Hello,

We sell network cabling to installers and want our own Cat6 punch-down keystone jack: an unshielded RJ45 socket that ends a fixed four-pair cable in a wall plate or patch panel. We expect 2,000,000 a year, all colours together. It is a cheap product and price decides most orders, but it must be true Cat6.

It goes in from behind, without screws, into a cut-out 14.8 mm wide and 19.3 mm high in a 1.5 mm panel, and shows the usual 14.5 x 16 mm face. One finger must release it with less than 20 N. Our closest panels have openings at 19 mm centres, and the jack itself, without the cable's bend, has 30 mm of depth behind the panel's front. We pay freight by weight, so keep it under 10 g complete.

The port takes plugs to IEC 60603-7 (opening 11.9 x 6.8 mm, within 0.1). A plug should go in with 20 N at most, hold against a 50 N pull, and last 750 matings. With a plug in, near-end crosstalk must be 54 dB at 100 MHz and 46 dB at 250 MHz on every pair combination.

Each path is rated at 1.5 A, all eight together, in air of 40 °C. In service it sees -10 to 60 °C with 0.5 A in every conductor. It must withstand 1,000 V between contacts. Bulk insulating materials must be V-0.

Installers use solid wire of 22 to 24 AWG (copper 0.51 to 0.64 mm, insulation 0.9 to 1.1 mm), jackets up to 6.6 mm, and a 110-style punch tool that strikes with about 150 N. A 30 N tug on the wires must not pull anything loose. The wiring colours must be readable on the jack.

We have moulding, die casting, stamping, wire forming, machining and assembly lines, with platers, printers and electronics suppliers nearby.

Regards,
Product management, cabling

**Design reasoning**

Sizes are in mm; y runs back from the jack's face, z up from the underside of its nose.

**What the brief comes down to**

Four loads set the structure: 50 N on a latched plug, 20 N from a plug going in, 150 N down from the punch tool, and 30 N rearward on the wires. Two numbers set the layout: 19 between neighbours and 30 behind the panel's front. Crosstalk sets the electrical path.

**1. Two rows of four wire slots**

A terminal that grips 0.64 copper needs two stiff tines; I make it 3.2 wide. Eight side by side take at least 25.6, against 19 available. Eight in line along the cable, at a pitch of 4.0, would put the last slot 28 behind the first, at y = 45.4. The limit is 8.6 + 30 = 38.6. So there are two rows of four, 10.6 apart, with the cable between them. The jack ends at y = 32.7.

**2. A circuit board between springs and terminals**

The alternative is a stamped lead frame running from plug to wire. It saves the solder joints, but conductors must cross to reach two rows, and every crosstalk correction means a new die. A two-layer FR-4 board, 1.2 thick, crosses tracks freely. Etched copper on it couples chosen conductors to cancel the crosstalk of the plug and springs, and a correction changes only the artwork. These tracks aren't in the model yet.

**3. Springs that fit a 1.02 pitch**

- The contacts are phosphor bronze, 0.35 thick and 0.46 wide, which leaves 0.56 between neighbours. Round the front bend they widen to 0.66, because bending is greatest there; 0.36 of gap remains.
- Inside bend radii are 0.7, twice the thickness.
- A plug bends each spring by about 0.85. I estimate 1.3 N, and 1.05 to 1.6 N over the plug's tolerance, still to be tested.
- Eight solder holes of 0.8 in one row would leave 0.22 between holes. Two staggered rows, at y = 8.0 and 9.8, put neighbours in a row 2.04 apart. Hence a short and a long contact, four of each.
- A carrier grips each leg in a 0.42 seat, so that the plug's load stays off the solder. Its comb holds the tips down by 0.2 and keeps them apart.

**4. Terminals that cut their own way in**

Each terminal is a 0.5 phosphor bronze fork with a 0.4 slit, narrower than the thinnest copper by 0.11. A V 1.6 wide leads the wire in. The slit ends in a round-ended relief 0.7 wide, with no sharp corner to crack from. The flat tail is soldered in a plated slot.

**5. Terminal block and housing are separate mouldings**

The port must be cored along the plug's axis, and the terminal pockets from below. One moulding would need both pulls through the same body. So a terminal block stands on the board, and the whole core slides into the housing from the rear.

- The block's side walls stand over the housing's board ledges, and the terminals are only about 1 inboard of them. The punch's blow therefore goes almost straight down.
- Two catches snap into windows in the tray's walls. They bear 0.4 deep and 1.1 high, so a 30 N tug that both share gives 30 / (2 x 0.4 x 1.1) = 34 MPa.
- Two tabs in the collar hold the block's front down.

**6. Holding the plug and the panel**

- The plug's latch rises behind two shoulders, each 1.1 wide. With an estimated bite of 0.7, 50 N gives 50 / (2 x 1.1 x 0.7) = 32 MPa.
- In the panel, a rib hooks over the upper edge and a moulded latch snaps past the lower one. A separate steel clip would add a piece and an assembly step.
- The latch is about 1.7 thick, about 6.8 wide and 16.4 long from root to barb. With a modulus of 2,300 MPa it has 3 x 2,300 x 2.8 / 16.4³ = 4.4 N/mm. Releasing it takes 1.2 of travel: 5.3 N at the barb, or about 10 N where a finger presses 11 from the root. Under the finger, strain at the root is 10 x 11 x 0.85 / (2.8 x 2,300) = 1.5 %.
- Two rigid skids stand about 0.1 above the cut-out's lower edge, so that a downward load cannot drop the rib off the upper edge.

**7. A snap-on cap as strain relief**

The slots pinch to 0.9, and 0.84 at the floor. That hardly grips 0.9 insulation, so the pinch alone is not enough. A cap puts a rib into each pair of slots, ending 1.0 above the floor, and keeps the wires down. Two lugs overlap its skirts by 0.32. Their sills have 0.3 of room below the lugs, so that the cap still shuts over 1.1 wire.

**How each piece is made**

At this volume every moulding and stamping earns its own tool.

- Housing, polycarbonate V-0: moulded along the plug's axis, with a slide at each side for the windows. Walls are mostly 1 or more, with 0.5° draft and 3° where mould halves shut on each other. The port has only 0.25°, so its core is polished along the pull.
- Terminal block, polycarbonate V-0: pockets open underneath; two side slides form catches, tabs and lugs.
- Cap, polycarbonate V-0: windows open upward, so a plain two-plate mould does.
- Carrier, glass-filled PBT V-0: it sits on the board during soldering, which polycarbonate would not stand. A front slide forms the comb.
- Contacts: progressive die and forming slide, then gold over nickel.
- Terminals: progressive die, then tin over nickel.
- Labels: PET film, 17 x 9.8, cut on a steel-rule die.

**Bought in**

- Circuit boards, drilled, slotted, etched and masked.
- Plating, and printed label film.

**Order of assembly**

1. Press the eight contacts into the carrier from the front.
2. Set the carrier's two pegs into the board, with the tails through their holes.
3. Stand the eight terminals in the board in a jig; solder all sixteen tails.
4. Lower the block over the terminals.
5. Slide this core into the housing until both catches snap.
6. Stick on the two labels, each beside its own row; they cover the catch windows.
7. Test, and pack the cap loose.

**Check against the brief**

- Cut-out: met at nominal sizes. The nose is 14.7 wide at the panel, the skids leave about 0.1 in height, and there is 1.7 between rib and ears for 1.5 of panel.
- Face 14.5 x 16: met.
- Release under 20 N, no screws: met by calculation, 5 to 10 N.
- 19 spacing: met; 17.1 over the labels.
- 30 depth: met; 24.1.
- Under 10 g: met; 8 g.
- Plug opening: met at nominal sizes; 11.95 x 6.85 at the face, its width drafted to 11.86. That leaves 0.05 either way for moulding scatter. Draft of 0.5° would take 0.19 off the width over the port's depth of 10.8, nearly the whole tolerance of 0.2, so the port has 0.25°. Moulded parts are to be tested.
- Plug in with 20 N, and 750 matings: to be tested.
- 50 N pull: met by calculation, 32 MPa against polycarbonate's yield of about 60, to be confirmed with real plugs.
- Crosstalk: to be tested. I estimate 54 and 46 dB on the worst pairs, so there is no margin, and first boards will need trimming. Far-end crosstalk is also close and must be measured, as must return loss and insertion loss, which Cat6 limits too.
- 1.5 A on all paths: to be tested; I estimate 86 °C in the board's copper at 40 °C air.
- -10 to 60 °C at 0.5 A: to be tested. Heating falls to a ninth, about 5 K.
- 1,000 V: to be tested. Track gaps as small as 0.2 would rely on the solder mask; if it doesn't hold, the artwork must widen them.
- V-0: met by the moulding grades and the FR-4 laminate, if each rating reaches down to the piece's thinnest wall. That is 0.3 between the carrier's grooves, to be checked on the data sheet.
- Wire sizes and punch tool: the slots and slit suit them; joint life and the 150 N blow are to be tested.
- Jackets to 6.6: met with a condition. Up to 6.2 fits between the posts; a thicker jacket must end behind them.
- 30 N tug: to be tested. The block's catches see 34 MPa if they share it, but a pull on one row can put about 26 N on its own catch. That is 59 MPa, about polycarbonate's yield, so the catches must be made deeper or higher before release; the wires' hold is unproven too.
- Wiring colours: to be tested for legibility. Each label has colour fields 3 wide at the slots' pitch of 4.0, T568A above T568B. From front to rear, the row of pins 8, 7, 4 and 5 reads brown, white-brown, blue, white-blue in both. The row of pins 1, 2, 3 and 6 reads white-green, green, white-orange, orange in A, and white-orange, orange, white-green, green in B. The model leaves the print out.
- Price: not costed; it must be before tools are ordered.

Weak spots still open: the cap holds the wires but does not clamp the jacket, so the cable must be tied to the panel. Unless the buyer agrees to that, the cap needs a clamp. The cap may need 30 to 50 N to shut over thick wires; ribs that end higher would ease it. A six-way phone plug overbends contacts 1 and 8. The buyer must say whether such plugs will be used; if so, those contacts need more travel.

design.py (build123d, millimetres) builds the pieces and their assembly, and ends with product, the parts list, where each made piece names the folder of its shop programs. Its other words: bodies: what moves as one, the first standing still; joins: how the copies of a body hold; joints: a tree, each at 0 in the pose drawn; after: joints that move first; loose: taken away before the rest moves; flexible: thin and springy; order: each copy with the way it comes from, and how far; show: about six seconds of the product at work; stands: false if it is held, hung or bolted down; mounted: what a wall, door or bench holds; beside: lies by the product; limbs: a latch, tab or flap that bends as part of its piece; yearly: how many are made in a year; spec: the ratings, loads, sizes and flows of such a product; turn: leaves its place by turning; tools: tool points with their payload.

FILE: design.py
from math import radians, tan

from build123d import *


# The jack's sizes run back from its face (y) and up from the underside of its nose (z).
DRAFT, SHUT_OFF = 0.5, 3  # on walls, and where the halves of a mould shut on each other
LEAN, SHUT_LEAN = tan(radians(DRAFT)), tan(radians(SHUT_OFF))
PLAY, FIT = 0.1, 0.2  # clearance on each side of what is centred, and at a single face
WALL = 1.1

# Nose: keystone format, for a cut-out of 14.8 x 19.3 in a panel 1.5 thick
FACE_W, FACE_H, EDGE_R = 14.5, 16.0, 0.3
PANEL_FRONT, PANEL_BACK = 8.6, 10.3
RIB_SPAN, RIB_W, RIB_H, RIB_BOW, RIB_R = 10.6, 1.6, 1.2, 1.0, 0.65
RIB_Y = PANEL_FRONT - RIB_W / 2
DIMPLE_D, DIMPLE_DEEP, DIMPLE_X, DIMPLE_Z = 2.5, 0.25, 5.3, 14.2

# Port: RJ45 jack, IEC 60603-7
PORT_W, PORT_H, PORT_Z = 11.9, 6.8, 5.5
PORT_DRAFT = 0.25  # less than elsewhere, to stay within 0.1 of the port's size with room for moulding scatter
PORT_TOP = PORT_Z + PORT_H
SHOULDER_W, SHOULDER_TOP, NOTCH_W, NOTCH_TOP = 6.3, 13.9, 4.06, 15.4
NOTCH_LEAD = 1.0  # the notch's roof slopes down to a wall that fills
CATCH_Y, SILL_Y = 2.4, 2.2
STOP_Y, STOP_Z, CATCH_TOP = 8.5, 9.8, 14.95  # the plug's stops, and the roof over its latch
PORT_END, PITCH = 10.8, 1.02

# Collar and tray
BODY_W, BODY_R, BODY_END, BODY_BOTTOM, TRAY_TOP = 16.9, 0.6, 31.5, -2.7, 7.9
COLLAR_END, STEP_Y, FOOT_Y, FOOT_X = 14.3, 12.3, 13.9, 6.3
UPPER_EAR_Z, LOWER_EAR_Z, EAR_SLOPE, UPPER_EAR_R, LOWER_EAR_R, EAR_EDGE_R = 11.2, 4.0, 0.6, 1.9, 1.4, 0.25
WINDOW_FRONT, WINDOW_BACK, WINDOW_H, WINDOW_X = 11.3, 13.3, 2.6, 7.4
TRAY_W, COLLAR_ROOM_W, FLOOR_Z, FLOOR_UNDER, OVER_LATCH = 14.2, 12.4, 1.0, -0.6, -0.1
LEDGE_W, GUTTER_X, GUTTER_Z, RAIL_Z, RAIL_H, RAIL_W = 0.9, 4.4, 0.65, 4.0, 1.2, 0.45
SNAP_Y, SNAP_Z, SNAP_L, SNAP_H, SNAP_OUT = 30.0, 5.4, 2.0, 1.1, 0.5  # the block's catches, under the labels

# Panel latch, drawn free: the cut-out's edge bends it by 0.3
BARB_H, BARB_LAND, LATCH_TIP, LATCH_UNDER = 0.9, 0.9, 5.2, -3.5
LATCH_W, LATCH_T, LATCH_ROOT, LATCH_RISE, LATCH_SWING = 6.6, 1.6, 25.0, 0.95, 4.5
LATCH_ROOM, BUMPER_W, BUMPER_Y, BUMPER_Z = 9.4, 1.2, 18.0, -0.6

# Skids beside the latch
TOE_X, TOE_L, TOE_Z = 6.6, 1.3, -2.35
SKID_X, SKID_Z, SKID_END = 5.85, -3.1, 13.0

# Circuit board
BOARD_Z, BOARD_T, BOARD_W, TONGUE_W, BOARD_R = 1.5, 1.2, 13.9, 11.4, 0.5
BOARD_TOP = BOARD_Z + BOARD_T
SHORT_TAIL_Y, LONG_TAIL_Y, CONTACT_HOLE = 8.0, 9.8, 0.8
TERMINAL_HOLE_W, TERMINAL_HOLE_L = 0.8, 1.9  # plated slots for the flat tails
PEG_D, PEG_HOLE, PEG_X, PEG_Y = 1.0, 1.1, 4.5, 12.0

# Spring contacts, drawn free: the comb's lip holds their tips down by 0.2.
# A plug's blades bend them by 0.85, for 1.3 N at 540 MPa; from 1.05 to 1.6 N over the blades' tolerance
CONTACT_T, CONTACT_W, BEAM_ANGLE, BEAM_L = 0.35, 0.46, 24, 9.1
BEND_R = 2 * CONTACT_T
BEND_Y, NOSE_BEND, BEND_FLAT, LEG_Z, TAIL_END = 3.6, 150, 0.4, 3.0, 1.1
NOSE_W, TAPER_L = 0.66, 1.0  # wider round the nose, where it is bent most
CARRIER_W, CARRIER_TOP, GROOVE_W = 10.2, 5.3, 0.72
CARRIER_END, CARRIER_FOOT, SLOPE_END, GROOVE_DEEP, GROOVE_R = 14.2, 1.2, 4.5, 0.5, 0.3
SEAT_Y, SEAT_W = 6.4, 0.42  # grips the contact's leg by 0.02 a side
COMB_W, COMB_Y, COMB_TOP, COMB_GAP = 9.6, 10.9, 9.7, 0.6
COMB_FLOOR, COMB_BACK, COMB_KNEE, LIP_END, LIP_Z, TOOTH_DEEP = 5.6, 13.3, 6.5, 12.3, 8.7, 0.9

# Terminal block: slots for a 110-style punch tool
SLOT_PITCH, SLOTS_Y, ROW_X = 4.0, 23.4, 5.3
SLOT_W = 1.2  # takes the cap's ribs, and opens upward by the shut-off angle
PINCH_W, PINCH_H = 0.9, 0.6  # grips the wire's insulation
BLOCK_END, DECK_W, DECK_Z, CHANNEL_W, CHANNEL_Z = 32.7, 15.8, 9.7, 5.1, 6.9
END_WALL_W, END_WALL_Z = 16.5, -2.4
POST_IN, POST_OUT, POST_END, POST_TOP = 3.1, 7.3, 31.8, 14.9
HEAD_L, HEAD_H, LEAD_IN = 2.1, 0.8, 0.3
LUG_W, LUG_H, LUG_OUT, LUG_Z = 1.8, 1.8, 0.45, 13.0
TAB_X, TAB_T = 6.25, 1.1
ROOM_W, POCKET_DEEP, FUNNEL, SOLDER_W, SOLDER_L, SOLDER_H = 11.5, 5.0, 0.45, 1.5, 2.6, 0.6
KEY_X, KEY_W, PRY_W, PRY_H = 6.8, 1.1, 3.0, 0.6

# Insulation displacement terminal for 22 to 24 AWG
FORK_T, FORK_W, FORK_H, FORK_R, TAIL_W, TAIL_L = 0.5, 3.2, 10.2, 0.25, 1.5, 1.8
SLIT_W, VEE_W, VEE_H, RELIEF_W, RELIEF_L, RELIEF_Z = 0.4, 1.6, 1.2, 0.7, 1.6, 4.2

# Cap, from the lower edge of its skirts
CAP_W, CAP_L, CAP_H, CAP_CROWN, CAP_ROOM, BEVEL_L = 17.0, 18.0, 6.7, 0.5, 5.1, 2.2
SKIRT_TIP, SKIRT_LEAD = 0.6, 1.0
SKIRT_T, STUFFER_T = 1.05, 1.1  # thick enough to fill
SCOOP_W, SCOOP_DEEP = 7.6, 1.9
GRIP_X, GRIP_L, GRIP_R, GRIP_AXIS = 5.1, 10.4, 0.7, 7.3
CAP_WINDOW_W, PAD_W, PAD_H = 2.1, 1.8, 1.9
STUFFER_Z, STUFFER_GAP, ARCH_W, ARCH_TOP = 0.9, 1.1, 6.8, 3.1
HINGE_DEEP, VAULT_TOP = 0.45, 5.6
SILL_ROOM = 0.3  # under the lugs, so that the cap snaps shut over thick wires
CAP_SILL = LUG_Z - SILL_ROOM - (POST_TOP - CAP_ROOM)
CAP_X, CAP_Y, CAP_TURN = -30.0, 18.1, 2.4

# Wiring labels, without their print
LABEL_L, LABEL_H, LABEL_T, LABEL_R, LABEL_Y, LABEL_Z = 17.0, 9.8, 0.1, 0.5, 24.0, 2.7

BOARD_FRONT, BLOCK_FRONT, END_WALL_Y = SILL_Y + FIT, COLLAR_END + FIT, BODY_END + PLAY
PIN_X = {pin: (4.5 - pin) * PITCH for pin in range(1, 9)}
TAIL_AT = {pin: (x, SHORT_TAIL_Y if pin % 2 else LONG_TAIL_Y) for pin, x in PIN_X.items()}
SLOT_YS = [(k - 1.5) * SLOT_PITCH for k in range(4)]
ROWS = {-ROW_X: (8, 7, 4, 5), ROW_X: (1, 2, 3, 6)}  # pins from front to rear
TERMINAL_AT = {pin: (x, SLOTS_Y + y) for x, pins in ROWS.items() for pin, y in zip(pins, SLOT_YS)}
PEGS = [(-PEG_X, PEG_Y), (PEG_X, PEG_Y)]
LUGS = [(-1, SLOT_PITCH), (1, -SLOT_PITCH)]  # side, and place along the row
SIDES = (-1, 1)


def mirrored(*half):
    """The corners of a symmetric outline, from those of its right half."""
    return [*half, *[(-x, *rest) for x, *rest in reversed(half)]]


# Outlines that the tools share; a third number rounds that corner
EARS = [(PANEL_BACK, FACE_H + 2 * PLAY, UPPER_EAR_R), (PANEL_BACK, UPPER_EAR_Z, EAR_SLOPE),
        (WINDOW_BACK, TRAY_TOP + WINDOW_H), (WINDOW_BACK, TRAY_TOP), (STEP_Y, TRAY_TOP, EAR_SLOPE), (STEP_Y, LOWER_EAR_Z + EAR_SLOPE),
        (PANEL_BACK, LOWER_EAR_Z, EAR_SLOPE), (PANEL_BACK, FIT, LOWER_EAR_R), (FOOT_Y, 0)]
FORK = mirrored((TAIL_W / 2, -TAIL_L, FORK_R), (TAIL_W / 2, 0), (FORK_W / 2, 0, FORK_R), (FORK_W / 2, FORK_H, FORK_R),
                (VEE_W / 2, FORK_H, FORK_R), (SLIT_W / 4, FORK_H - VEE_H))
SOLE = [(PANEL_FRONT + FIT, SKID_Z), (PANEL_BACK, SKID_Z), (SKID_END, FLOOR_UNDER), (FOOT_Y + WALL, FLOOR_UNDER)]
LATCH_HEEL = (LATCH_ROOT + LATCH_T + PLAY, LATCH_UNDER + LATCH_RISE)
SKIRT_X = CAP_W / 2 - SKIRT_T - PLAY / 2  # inside, under the roof
CAP_INSIDE, CAP_MOUTH = (mirrored((CAP_W / 2 - SKIRT_TIP, 0), (SKIRT_X + lean, SKIRT_LEAD), (SKIRT_X, CAP_ROOM))
                         for lean in (PLAY / 2, (CAP_ROOM - SKIRT_LEAD) * SHUT_LEAN))
VAULT = mirrored((ARCH_W / 2 + PLAY, 0), (ARCH_W / 2, VAULT_TOP, ARCH_W / 2 - PLAY))


def across(y):
    """A sketch plane across the jack; a negative amount extrudes to the rear."""
    return Plane.XZ.offset(-y)


def band(width, low, high, x=0):
    """A rectangle about x, from low to high."""
    with Locations((x, (low + high) / 2)):
        Rectangle(width, high - low)


def pair(inner, outer, low, high):
    """A rectangle on each side, from inner to outer and from low to high."""
    for side in SIDES:
        band(outer - inner, low, high, side * (inner + outer) / 2)


def outline(*corners, mode=Mode.ADD):
    """A polygon; a third number rounds that corner."""
    with BuildSketch(mode=Mode.PRIVATE) as shape:
        Polygon(*[c[:2] for c in corners], align=None)
        for x, y, radius in (c for c in corners if len(c) > 2):
            fillet(shape.vertices().sort_by_distance((x, y, 0))[0], radius)
    face = shape.face()
    add(face if face.normal_at().Z > 0 else -face, mode=mode)


def port_section():
    band(PORT_W + PLAY / 2, PORT_Z - PLAY / 4, PORT_TOP + PLAY / 4)


def rib_line():
    return Edge.make_three_point_arc((-RIB_SPAN / 2, RIB_Y), (0, RIB_Y - RIB_BOW), (RIB_SPAN / 2, RIB_Y))


def port_reliefs():
    """What is cored into the port from the rear: its floor behind the sill, and the way for the plug's latch through its roof."""
    end, high = PORT_END + WALL, PORT_Z + FIT
    with BuildPart(mode=Mode.PRIVATE) as reliefs:
        with BuildSketch(across(SILL_Y)):
            port_section()
        extrude(amount=SILL_Y - end, taper=-DRAFT)
        with BuildSketch(Plane.YZ):
            outline((SILL_Y, 0), (end, 0), (end, high + (end - SILL_Y) * SHUT_LEAN), (SILL_Y, high))
        extrude(amount=PORT_W, both=True, mode=Mode.INTERSECT)
        with BuildSketch(across(CATCH_Y)):
            band(SHOULDER_W, PORT_TOP, SHOULDER_TOP)
        extrude(amount=CATCH_Y - end, taper=-SHUT_OFF)
    return reliefs.part


def latch_room():
    """The channel under the housing in which the latch lies; it narrows from the skids to the latch's root."""
    x = (LATCH_ROOM - PLAY) / 2
    with BuildPart(mode=Mode.PRIVATE) as room:
        with BuildSketch(across(LATCH_TIP)):
            band(LATCH_ROOM, LATCH_UNDER - BARB_H, OVER_LATCH)
        extrude(amount=LATCH_TIP - LATCH_ROOT, taper=DRAFT)
        with BuildSketch():
            outline(*mirrored((x + (PANEL_FRONT - LATCH_TIP) * SHUT_LEAN, LATCH_TIP), (x - (LATCH_ROOT - PANEL_FRONT) * SHUT_LEAN, LATCH_ROOT)))
        extrude(amount=LATCH_UNDER - BARB_H, mode=Mode.INTERSECT)
    return room.part


def snap_windows():
    """A window through each wall of the tray, for the block's catches."""
    with BuildPart(mode=Mode.PRIVATE) as windows:
        with BuildSketch(across(SNAP_Y)):
            pair(TRAY_W / 2, BODY_W, SNAP_Z - FIT, SNAP_Z + SNAP_H + FIT)
        extrude(amount=SNAP_L + 2 * FIT)
    return windows.part


def make_skids():
    """Rigid feet that lead the jack into the cut-out and stand on its lower edge, so that the rib cannot drop off the upper one."""
    toe, end = LATCH_TIP + TOE_L, FOOT_Y + WALL
    with BuildPart(mode=Mode.PRIVATE) as skids:
        with BuildSketch(Plane.YZ):
            outline((LATCH_TIP, 0), (LATCH_TIP, TOE_Z, BODY_R), *SOLE, (end, 0))
        extrude(amount=TOE_X, both=True)
        with BuildSketch():
            outline(*mirrored((TOE_X, LATCH_TIP, EDGE_R), (TOE_X, toe, EDGE_R), (SKID_X, toe + FIT), (SKID_X, end)))
        extrude(amount=SKID_Z, mode=Mode.INTERSECT)
    return skids.part


def make_latch():
    """The housing's panel latch: a cantilever with a barb, and a ramp up to its tip. It rises to its root, so that the tray takes the punch on a bench."""
    back, barb, heel = LATCH_UNDER + LATCH_T, LATCH_UNDER - BARB_H, LATCH_HEEL[0]
    with BuildPart(mode=Mode.PRIVATE) as latch:
        with BuildSketch(Plane.YZ):
            outline((LATCH_TIP, back), (LATCH_TIP, back - EDGE_R, EDGE_R), (PANEL_FRONT - BARB_LAND, barb, BODY_R), (PANEL_FRONT, barb, FIT),
                    (PANEL_FRONT, LATCH_UNDER), (*LATCH_HEEL, LATCH_T + BODY_R), (heel, 0), (LATCH_ROOT, 0), (LATCH_ROOT, back + LATCH_RISE, BODY_R))
        extrude(amount=LATCH_W, both=True)
        with BuildSketch():
            outline(*mirrored((LATCH_W / 2, LATCH_TIP), (LATCH_W / 2 + FIT, LATCH_ROOT), (LATCH_W / 2 + FIT, heel)))
        extrude(amount=barb, mode=Mode.INTERSECT)
    return latch.part


def make_housing():
    tray_l, tray_x = BODY_END - COLLAR_END, TRAY_W / 2
    top, under, floor = EARS[0][1], BODY_BOTTOM - WALL, FLOOR_Z - 1.5 * PLAY
    with BuildPart() as housing:
        # Keystone nose
        with BuildSketch(across(0)), Locations((0, FACE_H / 2)):
            RectangleRounded(FACE_W, FACE_H, EDGE_R)
        extrude(amount=-COLLAR_END, taper=-DRAFT)
        fillet(housing.edges().group_by(Axis.Y)[0], EDGE_R / 2)
        # Collar, whose four ears bear on the back of the panel, and tray
        with BuildSketch(Plane.YZ):
            outline(*EARS, (FOOT_Y, under), (BODY_END, under), (BODY_END, TRAY_TOP - tray_l * LEAN), (COLLAR_END, TRAY_TOP), (COLLAR_END, top))
        extrude(amount=BODY_W, both=True)
        # Draft from the rib to the rear
        high, low = FACE_H + 2 * RIB_Y * LEAN, BODY_BOTTOM - BODY_END * LEAN / 2
        with BuildSketch(across(0)), Locations((0, (high + low) / 2)):
            RectangleRounded(BODY_W + 2 * COLLAR_END * LEAN, high - low, BODY_R)
        extrude(amount=-BODY_END, taper=DRAFT, mode=Mode.INTERSECT)
        ear_edges = [e for e in housing.edges() if abs(e.center().X) > BODY_W / 2 - BODY_R and e.center().Y < FOOT_Y + PLAY and abs((e % 0.5).Y) < 0.99]
        fillet(ear_edges, EAR_EDGE_R)
        # Bowed rib that hooks through the panel
        with BuildSketch(Plane.XY.offset(FACE_H - PLAY)):
            SlotArc(rib_line(), RIB_W)
        extrude(amount=RIB_H + PLAY)
        fillet(housing.edges().group_by(Axis.Z)[-1], RIB_R)
        # Round dimples beside the notch
        with BuildSketch(across(0)), Locations((-DIMPLE_X, DIMPLE_Z), (DIMPLE_X, DIMPLE_Z)):
            Circle(DIMPLE_D / 2)
        extrude(amount=-DIMPLE_DEEP, mode=Mode.SUBTRACT)

        # RJ45 port, its stepped latch notch, and the plug's stops
        with BuildSketch(across(0)):
            port_section()
        extrude(amount=-PORT_END, taper=PORT_DRAFT, mode=Mode.SUBTRACT)
        with BuildSketch(across(0)):
            band(SHOULDER_W, STOP_Z, SHOULDER_TOP)
        extrude(amount=-CATCH_Y, mode=Mode.SUBTRACT)
        with BuildSketch(Plane.YZ):
            outline((0, STOP_Z), (CATCH_Y, STOP_Z), (CATCH_Y, CATCH_TOP), (NOTCH_LEAD, CATCH_TOP), (0, NOTCH_TOP))
        extrude(amount=NOTCH_W / 2, both=True, mode=Mode.SUBTRACT)
        with BuildSketch(across(STOP_Y)):
            pair(SHOULDER_W / 2 + PLAY, PORT_W / 2 + PLAY, STOP_Z, PORT_TOP + PLAY)
        extrude(amount=STOP_Y - PORT_END)
        # Room for the plug's latch behind the catches, cored out to both sides
        add(port_reliefs(), mode=Mode.SUBTRACT)
        with BuildSketch(across(CATCH_Y)):
            band(PORT_W, PORT_TOP + WALL + PLAY, CATCH_TOP)
        extrude(amount=CATCH_Y - COLLAR_END, taper=-DRAFT, mode=Mode.SUBTRACT)
        # Opening in the back wall for the carrier's comb
        with BuildSketch(across(PORT_END)):
            band(COMB_W + 2 * PLAY, PORT_Z, COMB_TOP + FIT)
        extrude(amount=-WALL, mode=Mode.SUBTRACT)
        # Room for the carrier, with grooves for the board's tongue
        with BuildSketch(across(SILL_Y)):
            band(CARRIER_W + 2 * FIT, BOARD_Z, PORT_Z + PLAY)
            band(TONGUE_W + 2 * FIT, BOARD_Z, BOARD_TOP + FIT)
            band(TONGUE_W - 2 * LEDGE_W, FLOOR_Z, BOARD_TOP)
        extrude(amount=SILL_Y - COLLAR_END, taper=-DRAFT, mode=Mode.SUBTRACT)
        with BuildSketch(across(PORT_END + WALL)):
            band(COLLAR_ROOM_W, BOARD_Z - 2 * PLAY, CATCH_TOP + PLAY)
        extrude(amount=PORT_END + WALL - COLLAR_END, mode=Mode.SUBTRACT)
        # Grooves for the block's tabs, which open as windows between the ears
        with BuildSketch(across(WINDOW_FRONT)):
            pair(TAB_X - FIT, WINDOW_X, TRAY_TOP, TRAY_TOP + WINDOW_H)
        extrude(amount=WINDOW_FRONT - COLLAR_END, mode=Mode.SUBTRACT)

        # Tray: gutters clear the terminals' tails, rails hold the block down, and ledges carry the board under the punch
        with BuildSketch(across(COLLAR_END)):
            outline(*mirrored((GUTTER_X, floor), (GUTTER_X, GUTTER_Z), (tray_x, GUTTER_Z), (tray_x, RAIL_Z), (tray_x - RAIL_W, RAIL_Z),
                              (tray_x - RAIL_W, RAIL_Z + RAIL_H), (tray_x, RAIL_Z + RAIL_H), (tray_x, top)))
        extrude(amount=-tray_l, taper=-DRAFT, mode=Mode.SUBTRACT)
        with BuildSketch():
            outline((tray_x - LEDGE_W, COLLAR_END), (tray_x + RAIL_W, COLLAR_END), (tray_x + RAIL_W, BODY_END), (tray_x - LEDGE_W + tray_l * LEAN, BODY_END))
            mirror(about=Plane.YZ)
        extrude(amount=BOARD_Z)
        add(snap_windows(), mode=Mode.SUBTRACT)
        # Hollow underside
        with BuildSketch(across(FOOT_Y + WALL)):
            band(TRAY_W, under, FLOOR_UNDER)
        extrude(amount=FOOT_Y + WALL - BODY_END, taper=-DRAFT, mode=Mode.SUBTRACT)
        with BuildSketch(across(FOOT_Y)):
            band(2 * FOOT_X, under, FLOOR_UNDER)
        extrude(amount=-WALL, mode=Mode.SUBTRACT)
        add(make_skids())
        add(latch_room(), mode=Mode.SUBTRACT)
        # A bumper over the latch keeps a thumb from overbending it
        with BuildSketch(across(BUMPER_Y)):
            band(BUMPER_W, BUMPER_Z, 0)
        extrude(amount=BUMPER_Y - LATCH_ROOT - PLAY, taper=-DRAFT)
        add(make_latch())
    return housing.part

def block_hollow():
    """The block's cored underside with room over the solder joints, and the funnels and pockets that guide the terminals."""
    front, rear, mouth = BLOCK_FRONT + WALL - SLOTS_Y, END_WALL_Y - SLOTS_Y, FORK_H + FIT - POCKET_DEEP
    with BuildPart(mode=Mode.PRIVATE) as hollow:
        with BuildSketch(), GridLocations(2 * ROW_X, SLOT_PITCH, 2, len(SLOT_YS)):
            SlotOverall(SOLDER_L, SOLDER_W, rotation=90)
        extrude(amount=SOLDER_H)
        with BuildSketch():
            band(ROOM_W, front, rear)
        extrude(amount=CHANNEL_Z - BOARD_TOP - WALL, taper=DRAFT)
        with BuildSketch():
            pair(CHANNEL_W / 2 + WALL, ROOM_W / 2, front, rear)
        extrude(amount=mouth, taper=DRAFT)
        with BuildSketch(Plane.XY.offset(mouth)):
            pair(ROW_X - FORK_T / 2 - FUNNEL, ROW_X + FORK_T / 2, SLOT_YS[0] - FORK_W / 2, SLOT_YS[-1] + FORK_W / 2)
        extrude(amount=FUNNEL, taper=45)
        with BuildSketch(Plane.XY.offset(FORK_H + FIT)), GridLocations(2 * ROW_X, SLOT_PITCH, 2, len(SLOT_YS)):
            Rectangle(FORK_T + 2 * PLAY, FORK_W + 2 * PLAY)
        extrude(amount=-POCKET_DEEP - PLAY, taper=-DRAFT)
    return hollow.part

def wire_slots():
    """Four slots across the block's rows, between posts with narrow heads: a lead-in, leaning walls, and a pinch at the floor."""
    deck, top = DECK_Z - BOARD_TOP, POST_TOP - BOARD_TOP
    head, neck, low = (SLOT_PITCH - HEAD_L) / 2, top - HEAD_H, deck + PINCH_H + LEAD_IN
    with BuildPart(mode=Mode.PRIVATE) as slots:
        with BuildSketch(Plane.YZ), GridLocations(SLOT_PITCH, 0, len(SLOT_YS), 1):
            outline(*mirrored((head + PLAY / 2, top), (head, neck), (SLOT_W / 2 + (neck - LEAD_IN - low) * SHUT_LEAN, neck - LEAD_IN), (SLOT_W / 2, low),
                              (PINCH_W / 2, deck + PINCH_H), (PINCH_W / 2 - PINCH_H * SHUT_LEAN, deck)))
        extrude(amount=DECK_W, both=True)
    return slots.part


def make_block():
    """Origin: between the rows, midway along the slots, on the board."""
    front, end_wall, rear, post_end = (y - SLOTS_Y for y in (BLOCK_FRONT, END_WALL_Y, BLOCK_END, POST_END))
    rail, eave, deck, channel, lug, top = (z - BOARD_TOP for z in (RAIL_Z, TRAY_TOP + FIT, DECK_Z, CHANNEL_Z, LUG_Z, POST_TOP))
    x = TRAY_W / 2 - PLAY
    with BuildPart() as block:
        # Sides that follow the tray's draft, with a groove for each rail
        with BuildSketch(across(front)):
            outline(*mirrored((x, 0), (x, rail - FIT), (x - RAIL_W, rail - FIT), (x - RAIL_W, rail + RAIL_H + FIT), (x, rail + RAIL_H + FIT),
                              (x, eave), (ROW_X, eave), (ROW_X, rail)))
        extrude(amount=front - rear, taper=-DRAFT)
        # Body: eaves over the tray's walls, two rows and the cable channel
        with BuildSketch(across(front)):
            outline(*mirrored((TAB_X, 0), (TAB_X, eave), (DECK_W / 2, eave), (DECK_W / 2, deck), (POST_OUT, deck), (POST_OUT, top),
                              (POST_IN + PLAY / 2, top), (POST_IN, deck), (CHANNEL_W / 2 + PLAY / 2, deck), (CHANNEL_W / 2, channel, EDGE_R)))
        extrude(amount=front - rear)
        with BuildSketch(across(end_wall)):
            pair(TAB_X, END_WALL_W / 2, 0, deck)
        extrude(amount=end_wall - rear)
        # Five posts in each row
        with BuildSketch(Plane.YZ):
            outline((front, 0), (rear, 0), (rear - PLAY, deck), (post_end, deck), (post_end - PLAY, top), (front + top * LEAN, top))
        extrude(amount=DECK_W, both=True, mode=Mode.INTERSECT)
        add(wire_slots(), mode=Mode.SUBTRACT)
        add(block_hollow(), mode=Mode.SUBTRACT)
        # The end wall closes the tray, and holds the board in
        with BuildSketch():
            band(END_WALL_W, end_wall, rear)
        extrude(amount=END_WALL_Z - BOARD_TOP, taper=DRAFT)
        # Tabs that lie in the collar's windows and hold the block's front down
        tip, outer = WINDOW_FRONT + FIT - SLOTS_Y, TAB_X + TAB_T
        with BuildSketch(Plane.XY.offset(eave)):
            outline((TAB_X, tip), (outer - LEAD_IN, tip), (outer, tip + WALL), (outer, front + FIT), (TAB_X, front + FIT))
            mirror(about=Plane.YZ)
        extrude(amount=WINDOW_H - 2 * FIT)
        # Catches that spread the tray's walls and snap into their windows
        catch = SNAP_Y - PLAY - SLOTS_Y
        barb = x + (catch - front) * LEAN + SNAP_OUT
        with BuildSketch(Plane.XY.offset(SNAP_Z - BOARD_TOP)):
            outline((x, catch - SNAP_L), (barb, catch - LEAD_IN), (barb, catch), (x, catch))
            mirror(about=Plane.YZ)
        extrude(amount=SNAP_H)
        # Wedge lugs for the cap's windows
        for side, y in LUGS:
            with BuildSketch(across(y)):
                outline(*[(side * (POST_OUT + out), lug + up) for out, up in ((0, 0), (LUG_OUT, 0), (LUG_OUT, FIT), (0, LUG_H))])
            extrude(amount=LUG_W / 2, both=True)
        # In the right row, a groove for the cap's key, and a notch under the lug for a blade that prises the cap off
        with BuildSketch(Plane.YZ.offset(KEY_X - PLAY)):
            band(KEY_W + 2 * FIT, deck, top, SLOT_PITCH)
        extrude(amount=WALL, mode=Mode.SUBTRACT)
        with BuildSketch(Plane.YZ.offset(POST_OUT)):
            band(PRY_W, deck - PRY_H, deck, -SLOT_PITCH)
        extrude(amount=WALL, mode=Mode.SUBTRACT)
    return block.part


def make_stuffer():
    """A rib of the cap: it straddles two terminals, holds their wires down in the slots' pinch and arches over the channel."""
    reach, gap = CAP_W / 2 - SKIRT_TIP, STUFFER_GAP / 2
    with BuildPart(mode=Mode.PRIVATE) as stuffer:
        with BuildSketch(across(0)) as plate:
            band(2 * reach, STUFFER_Z, CAP_ROOM)
            for x in ROWS:
                outline(*[(x + u, z) for u, z in mirrored((gap + PLAY, STUFFER_Z), (gap, CAP_ROOM))], mode=Mode.SUBTRACT)
            with BuildLine():
                arch = ThreePointArc((-ARCH_W / 2, STUFFER_Z), (0, ARCH_TOP), (ARCH_W / 2, STUFFER_Z))
                Line(arch @ 0, arch @ 1)
            make_face(mode=Mode.SUBTRACT)
            fillet([v for v in plate.vertices().group_by(Axis.Y)[0] if abs(v.X) < reach - PLAY], EDGE_R)
        extrude(amount=STUFFER_T, both=True)
        with BuildSketch(Plane.XY.offset(CAP_ROOM)):
            Rectangle(CAP_W, STUFFER_T)
        extrude(amount=-CAP_ROOM, taper=DRAFT, mode=Mode.INTERSECT)
    return stuffer.part


def cap_windows():
    """A window in each skirt, open to the top, whose sill snaps under a lug of the block."""
    with BuildPart(mode=Mode.PRIVATE) as windows:
        with BuildSketch(Plane.XY.offset(CAP_SILL)), Locations(*[(side * CAP_W / 2, place) for side, place in LUGS]):
            Rectangle(CAP_W - 2 * SKIRT_X, CAP_WINDOW_W)
        extrude(amount=CAP_H, taper=-SHUT_OFF)
    return windows.part


def make_cap():
    x, y, lean = CAP_W / 2, CAP_L / 2, CAP_H * LEAN
    with BuildPart() as cap:
        # Crowned roof with bevelled ends
        with BuildSketch(across(0)):
            with BuildLine():
                Polyline((lean - x, CAP_H), (-x, 0), (x, 0), (x - lean, CAP_H))
                ThreePointArc((x - lean, CAP_H), (0, CAP_H + CAP_CROWN), (lean - x, CAP_H))
            make_face()
        extrude(amount=y, both=True)
        fillet(cap.edges().filter_by(Axis.Y).group_by(Axis.Z)[-1], EDGE_R)
        with BuildSketch(Plane.YZ):
            outline(*mirrored((y, 0), (y - lean, CAP_H - PLAY, EDGE_R), (y - BEVEL_L, CAP_H + CAP_CROWN + PLAY)))
        extrude(amount=CAP_W, both=True, mode=Mode.INTERSECT)
        # Two skirts with lead-ins
        with BuildSketch(across(0)):
            outline(*CAP_INSIDE)
        extrude(amount=y, both=True, mode=Mode.SUBTRACT)
        # Their inner edges lean at both ends, where the mould shuts
        with BuildSketch(across(-y), across(y)):
            outline(*CAP_MOUTH)
        extrude(amount=EDGE_R, both=True, mode=Mode.SUBTRACT)
        # A rib for each pair of slots
        with Locations(*[(0, place) for place in SLOT_YS]):
            add(make_stuffer())
        # Behind the first rib, a vault passes the cable's jacket and its pairs
        with BuildSketch(across(SLOT_YS[1] - STUFFER_T)):
            outline(*VAULT)
        extrude(amount=-CAP_L, mode=Mode.SUBTRACT)
        # A key on the right skirt lets it start only with the vault to the rear
        with BuildSketch(Plane.XY.offset(CAP_ROOM)):
            band(x - SKIRT_TIP - KEY_X, SLOT_PITCH - KEY_W / 2, SLOT_PITCH + KEY_W / 2, (x - SKIRT_TIP + KEY_X) / 2)
        extrude(amount=SKIRT_LEAD - CAP_ROOM, taper=DRAFT)
        # The roof is thinned over each row, so that the skirts spread under a thumb's push
        with BuildSketch(Plane.XY.offset(CAP_ROOM)), GridLocations(2 * ROW_X, 0, 2, 1):
            RectangleRounded(STUFFER_GAP, CAP_L - 2 * WALL, EDGE_R)
        extrude(amount=HINGE_DEEP, mode=Mode.SUBTRACT)
        # Round-ended pad in front of the first rib
        with BuildSketch(across(SLOT_YS[0])):
            outline(*mirrored((PAD_W / 2 - PLAY, CAP_ROOM - PAD_H, PAD_W / 3), (PAD_W / 2, CAP_ROOM)))
        extrude(amount=SCOOP_DEEP)
        # Round cable relief at each end
        radius = (SCOOP_W ** 2 / 4 + SCOOP_DEEP ** 2) / (2 * SCOOP_DEEP)
        with BuildSketch(), GridLocations(0, 2 * (y - SCOOP_DEEP + radius), 1, 2):
            Circle(radius)
        extrude(amount=CAP_H + CAP_CROWN, taper=-DRAFT, mode=Mode.SUBTRACT)
        # Finger grooves
        for side in SIDES:
            with BuildSketch(Plane.XY.offset(GRIP_AXIS)), Locations((side * GRIP_X, 0)):
                SlotOverall(GRIP_L, 2 * GRIP_R, rotation=90)
                Rectangle(GRIP_R, GRIP_L, align=(Align.MIN, Align.CENTER), mode=Mode.SUBTRACT)
            revolve(axis=Axis((side * GRIP_X, 0, GRIP_AXIS), (0, 1, 0)), mode=Mode.SUBTRACT)
        add(cap_windows(), mode=Mode.SUBTRACT)
    return cap.part


def make_carrier():
    """Origin: under the jack's face, on the board."""
    front, under, top, slope = BOARD_FRONT, LEG_Z - BOARD_TOP, CARRIER_TOP - BOARD_TOP, tan(radians(BEAM_ANGLE))
    contact_planes = [Plane.YZ.offset(x) for x in PIN_X.values()]
    with BuildPart() as carrier:
        with BuildSketch(Plane.YZ):
            outline((front, 0), (CARRIER_END, 0), (CARRIER_END, top), (SLOPE_END, top), (front, top - (SLOPE_END - front) * slope, BEND_R))
        extrude(amount=CARRIER_W / 2, both=True)
        # Comb: the contacts' tips lie captive in its slots, under a lip, and swing down and back between its teeth
        with BuildSketch(Plane.XY.offset(top)):
            band(COMB_W, COMB_Y, CARRIER_END)
        extrude(amount=COMB_TOP - CARRIER_TOP, taper=DRAFT)
        floor, knee, lip = (z - BOARD_TOP for z in (COMB_FLOOR, COMB_KNEE, LIP_Z))
        with BuildSketch(*contact_planes):
            outline((COMB_Y, floor), (COMB_BACK, floor), (COMB_BACK, knee), (LIP_END, lip), (COMB_Y + 2 * LEAD_IN, lip), (COMB_Y, lip + LEAD_IN))
        extrude(amount=COMB_GAP / 2, both=True, mode=Mode.SUBTRACT)
        with BuildSketch(Plane.YZ):
            outline((COMB_Y, floor), (COMB_BACK - TOOTH_DEEP, floor), (COMB_BACK - TOOTH_DEEP, knee - FIT), (LIP_END - 2 * LEAD_IN, lip - TOOTH_DEEP),
                    (COMB_Y, lip - TOOTH_DEEP + LEAD_IN))
        extrude(amount=PIN_X[1], both=True, mode=Mode.SUBTRACT)
        with BuildSketch(across(COMB_Y)):
            for x in PIN_X.values():
                band(GROOVE_W + PLAY, lip - TOOTH_DEEP, lip + LEAD_IN, x)
        extrude(amount=-FIT, taper=30, mode=Mode.SUBTRACT)
        # Two feet keep it clear of the solder joints
        with BuildSketch(across(front)):
            band(CARRIER_W - 2 * CARRIER_FOOT, 0, under)
        extrude(amount=front - CARRIER_END, mode=Mode.SUBTRACT)
        # Each contact bends freely in a groove that runs underneath, round the nose, and out on top
        nose, leg, high, funnel = BEND_Y - BEND_R + FIT, under + CONTACT_T, top - GROOVE_DEEP, SEAT_Y - LEAD_IN
        with BuildSketch(*contact_planes):
            outline((0, 0), (funnel, 0), (funnel, leg + FIT), (nose, leg + FIT, GROOVE_R), (nose, high - (SLOPE_END - nose) * slope, GROOVE_R),
                    (SLOPE_END, high), (SHORT_TAIL_Y, top), (0, top))
        extrude(amount=GROOVE_W / 2, both=True, mode=Mode.SUBTRACT)
        # Its leg is pressed into a seat, which sets its place and keeps the plug's load off the solder
        with BuildSketch(*[Plane((x, 0, 0)) for x in PIN_X.values()]):
            outline(*mirrored((GROOVE_W / 2, funnel), (SEAT_W / 2, SEAT_Y), (SEAT_W / 2, LONG_TAIL_Y + LEAD_IN)))
        extrude(amount=leg, mode=Mode.SUBTRACT)
        # Pegs that locate it in the board
        with BuildSketch(), Locations(*PEGS):
            Circle(PEG_D / 2)
        extrude(amount=PLAY - BOARD_T)
        chamfer(carrier.edges().group_by(Axis.Z)[0], 2 * PLAY)
    return carrier.part


def contact_runs(tail_y):
    """A contact's tail length, then each bend with the straight after it: leg, nose and beam."""
    return LEG_Z - BEND_R - TAIL_END, [(90, tail_y - CONTACT_T / 2 - BEND_R - BEND_Y), (-NOSE_BEND, BEND_FLAT), (BEAM_ANGLE + NOSE_BEND - 180, BEAM_L)]


def make_contact(tail_y):
    """Origin: under the jack's face, level with the end of the tail."""
    tail, bends = contact_runs(tail_y)
    with BuildPart() as contact:
        with BuildSketch(Plane.YZ):
            with BuildLine():
                run = Line((tail_y, 0), (tail_y, tail))
                for angle, length in bends:
                    bend = JernArc(run @ 1, run % 1, BEND_R + CONTACT_T / 2, angle)
                    run = Line(bend @ 1, bend @ 1 + (bend % 1) * length)
            trace(line_width=CONTACT_T)
        extrude(amount=NOSE_W, both=True)
        with BuildSketch():
            outline(*mirrored((NOSE_W / 2, 0), (NOSE_W / 2, BEND_Y), (CONTACT_W / 2, BEND_Y + TAPER_L), (CONTACT_W / 2, CARRIER_END)))
        extrude(amount=COMB_TOP, mode=Mode.INTERSECT)
    return contact.part


def make_short_contact():
    return make_contact(SHORT_TAIL_Y)


def make_long_contact():
    return make_contact(LONG_TAIL_Y)


def make_terminal():
    """A fork with a V entry, a slit that cuts the insulation, and a relief at its root. Origin: between its shoulders."""
    with BuildPart() as terminal:
        with BuildSketch():
            outline(*FORK)
            with Locations((0, RELIEF_Z)):
                Rectangle(SLIT_W, FORK_H, align=(Align.CENTER, Align.MIN), mode=Mode.SUBTRACT)
                SlotOverall(RELIEF_L, RELIEF_W, rotation=90, mode=Mode.SUBTRACT)
        extrude(amount=FORK_T)
    return terminal.part


def board_outline():
    front, step = BOARD_FRONT, BLOCK_FRONT
    with BuildSketch(mode=Mode.PRIVATE) as edge:
        outline(*mirrored((TONGUE_W / 2, front, BOARD_R), (TONGUE_W / 2, step, BOARD_R), (BOARD_W / 2, step, BOARD_R), (BOARD_W / 2, BODY_END, BOARD_R)))
    return edge.face()


def make_board():
    with BuildPart() as board:
        with BuildSketch():
            add(board_outline())
            for places, d in ((TAIL_AT.values(), CONTACT_HOLE), (PEGS, PEG_HOLE)):
                with Locations(*places):
                    Circle(d / 2, mode=Mode.SUBTRACT)
            with Locations(*TERMINAL_AT.values()):
                SlotOverall(TERMINAL_HOLE_L, TERMINAL_HOLE_W, rotation=90, mode=Mode.SUBTRACT)
        extrude(amount=BOARD_T)
    return board.part


def make_label():
    with BuildPart() as label:
        with BuildSketch():
            RectangleRounded(LABEL_L, LABEL_H, LABEL_R)
        extrude(amount=LABEL_T)
    return label.part


LIFT = BARB_H - LATCH_UNDER
CAP_PLACE = Pos(CAP_X, CAP_Y) * Rot(Z=CAP_TURN)

if __name__ == "__main__":
    jack = Pos(0, 0, LIFT)
    short_contact, long_contact, terminal, label = make_short_contact(), make_long_contact(), make_terminal(), make_label()
    label_x = BODY_W / 2 - (LABEL_Y - COLLAR_END) * LEAN
    assembly = Compound(children=[
        jack * make_housing(),  # Housing-1
        jack * Pos(0, 0, BOARD_Z) * make_board(),  # Board-1
        jack * Pos(0, 0, BOARD_TOP) * make_carrier(),  # Carrier-1
        *[jack * Pos(PIN_X[pin], 0, TAIL_END) * short_contact for pin in (1, 3, 5, 7)],  # Short contact
        *[jack * Pos(PIN_X[pin], 0, TAIL_END) * long_contact for pin in (2, 4, 6, 8)],  # Long contact
        *[jack * Pos(x - FORK_T / 2, y, BOARD_TOP) * Plane.YZ.location * terminal for x, y in map(TERMINAL_AT.get, PIN_X)],  # IDC terminal
        jack * Pos(0, SLOTS_Y, BOARD_TOP) * make_block(),  # Terminal block-1
        *[jack * Pos(side * label_x, LABEL_Y, LABEL_Z) * Rot(Z=side * (90 + DRAFT)) * Rot(X=90) * label for side in SIDES],  # Label
        CAP_PLACE * make_cap(),  # Cap-1
    ])

CAP_CLEAR, CAP_SEAT = 24, LIFT + POST_TOP - CAP_ROOM
CAP_WAY = Vector(-CAP_X, SLOTS_Y - CAP_Y)
CAP_PIVOT = Vector(CAP_X, CAP_Y) + (CAP_WAY - CAP_WAY.rotate(Axis.Z, 90) / tan(radians(CAP_TURN / 2))) / 2

GREEN = "#22a884 plastic"
CONTACTS = [f"{kind} contact-{n}" for kind in ("Short", "Long") for n in range(1, 5)]
TERMINALS = [f"IDC terminal-{pin}" for pin in PIN_X]
SKIRTS, SKIRT_SPREAD = ("left skirt", "right skirt"), 5.5
AMPS = 1.5
product = {
    "name": "Cat6 punch-down keystone jack",
    "yearly": 2000000,
    "pieces": {
        "Housing": {"folder": "housing", "material": "PC V0", "finish": GREEN},
        "Terminal block": {"folder": "block", "material": "PC V0", "finish": "white plastic"},
        "Cap": {"folder": "cap", "material": "PC V0", "finish": GREEN},
        "Carrier": {"folder": "carrier", "material": "PBT-GF30 V0", "finish": "#d9d4d0 plastic"},
        # The strip is C5191 in spring temper, and the maker gilds only the zone that the plug wipes
        "Short contact": {"folder": "short_contact", "material": "phosphor bronze", "finish": "gold", "flexible": True},
        "Long contact": {"folder": "long_contact", "material": "phosphor bronze", "finish": "gold", "flexible": True},
        "IDC terminal": {"folder": "terminal", "material": "phosphor bronze", "finish": "tin"},
        "Board": {"folder": "board", "material": "FR4", "finish": "#8c1c1c plastic"},
        "Label": {"folder": "label", "material": "PET", "finish": "#d8d8d8 plastic"},
    },
    "bodies": {"jack": ["Housing-1"], "cap": ["Cap-1"]},
    # The carrier is caught between the board, its contacts and the housing; the board slides in with the block, which stands on it
    "joins": [
        *[[copy, "Board-1", "solder"] for copy in CONTACTS + TERMINALS],
        ["Terminal block-1", "Housing-1", "snap"],
        ["Label-1", "Housing-1", "glue"],
        ["Label-2", "Housing-1", "glue"],
    ],
    "joints": [{"name": "cap", "type": "turn-slide", "on": "jack", "moves": "cap", "at": list(CAP_PIVOT), "axis": [0, 0, 1],
                "range": {"slide": [0, CAP_CLEAR], "turn": [-CAP_TURN, 0]}, "after": {"cap.slide": CAP_CLEAR}, "loose": True}],
    "limbs": [
        {"name": "latch", "of": "Housing-1", "at": [0, LATCH_ROOT, LIFT + LATCH_UNDER + LATCH_RISE + LATCH_T / 2], "axis": [-1, 0, 0], "range": [0, LATCH_SWING],
         "box": [[-LATCH_W / 2 - EDGE_R, LATCH_TIP - PLAY, -LIFT - PLAY], [LATCH_W / 2 + EDGE_R, LATCH_ROOT - BODY_R, BUMPER_Z - FIT]]},
        *[{"name": name, "of": "Cap-1", "at": list((CAP_PLACE * Pos(side * ROW_X, 0, CAP_H)).position),
           "axis": list(Vector(0, -side).rotate(Axis.Z, CAP_TURN)), "range": [0, SKIRT_SPREAD],
           "box": [[min(side * ROW_X, side * CAP_W), -CAP_L, -PLAY], [max(side * ROW_X, side * CAP_W), CAP_L, CAP_H + WALL]]}
          for name, side in zip(SKIRTS, SIDES)],
    ],

    # The seats hold the contacts, and a jig the terminals, until they are soldered; the cap is packed loose
    "order": [
        {"group": "insert", "steps": [{"put": ["Carrier-1"]}, {"put": CONTACTS, "from": [0, -1, 0], "travel": 12}]},
        {"group": "core", "steps": [
            {"put": ["Board-1"]},
            {"put": ["@insert"], "from": [0, 0, 1], "travel": 5},
            {"put": TERMINALS, "from": [0, 0, 1], "travel": 5},
            {"put": ["Terminal block-1"], "from": [0, 0, 1], "travel": 15}]},
        {"put": ["Housing-1"]},
        {"put": ["@core"], "from": [0, 1, 0], "travel": 35},
        {"put": ["Label-1"], "from": [-1, 0, 0], "travel": 5},
        {"put": ["Label-2"], "from": [1, 0, 0], "travel": 5},
        {"put": ["Cap-1"], "from": [0, 0, 1], "travel": 10},
    ],
    "show": [
        {"move": {"cap.slide": CAP_CLEAR}, "seconds": 1},
        {"move": {"cap.turn": -CAP_TURN}, "seconds": 1.5},
        {"move": {"cap.slide": CAP_SEAT + CAP_SILL + LUG_H}, "seconds": 0.8},
        {"move": {"cap.slide": CAP_SEAT + CAP_SILL - SKIRT_LEAD / 2, **dict.fromkeys(SKIRTS, SKIRT_SPREAD)}, "seconds": 0.3},
        {"move": {"cap.slide": CAP_SEAT}, "seconds": 0.5},
        {"move": dict.fromkeys(SKIRTS, 0), "seconds": 0.2},
        {"move": {"latch": LATCH_SWING}, "seconds": 1},
        {"move": {"latch": 0}, "seconds": 1},
    ],
    "stands": False, "mounted": ["Housing-1"], "beside": ["Cap-1"],

    "spec": {
        "mates": [["Housing-1", "RJ45 jack"], ["Housing-1", "keystone jack"]],
        # It tilts off its rib as it leaves the panel, and the wires go into a new jack with a punch tool
        "swap": {"pull": [0, 1, 0], "grip": "Housing-1", "release": "latch", "tools": False},
        "loads": [  # a latched plug's pull, a tug on the wires where the slots pinch them, and the punch tool's blow, which is brief and goes through the board
            {"on": "Housing-1", "newtons": 50, "way": [0, -1, 0], "at": [(SHOULDER_W + NOTCH_W) / 4, CATCH_Y, LIFT + SHOULDER_TOP]},
            {"on": "Terminal block-1", "newtons": 30, "way": [0, 1, 0], "at": [POST_IN + WALL, SLOTS_Y + SLOT_YS[-1] + PINCH_W / 2, LIFT + DECK_Z + PINCH_H]},
            {"on": "Terminal block-1", "newtons": 150, "way": [0, 0, -1], "at": [*TERMINAL_AT[3], LIFT + DECK_Z]}],
        "grams": 8,
        "amps": {"Short contact-1": AMPS, "Long contact-1": AMPS, "IDC terminal-1": AMPS},  # all eight paths alike
    },
}
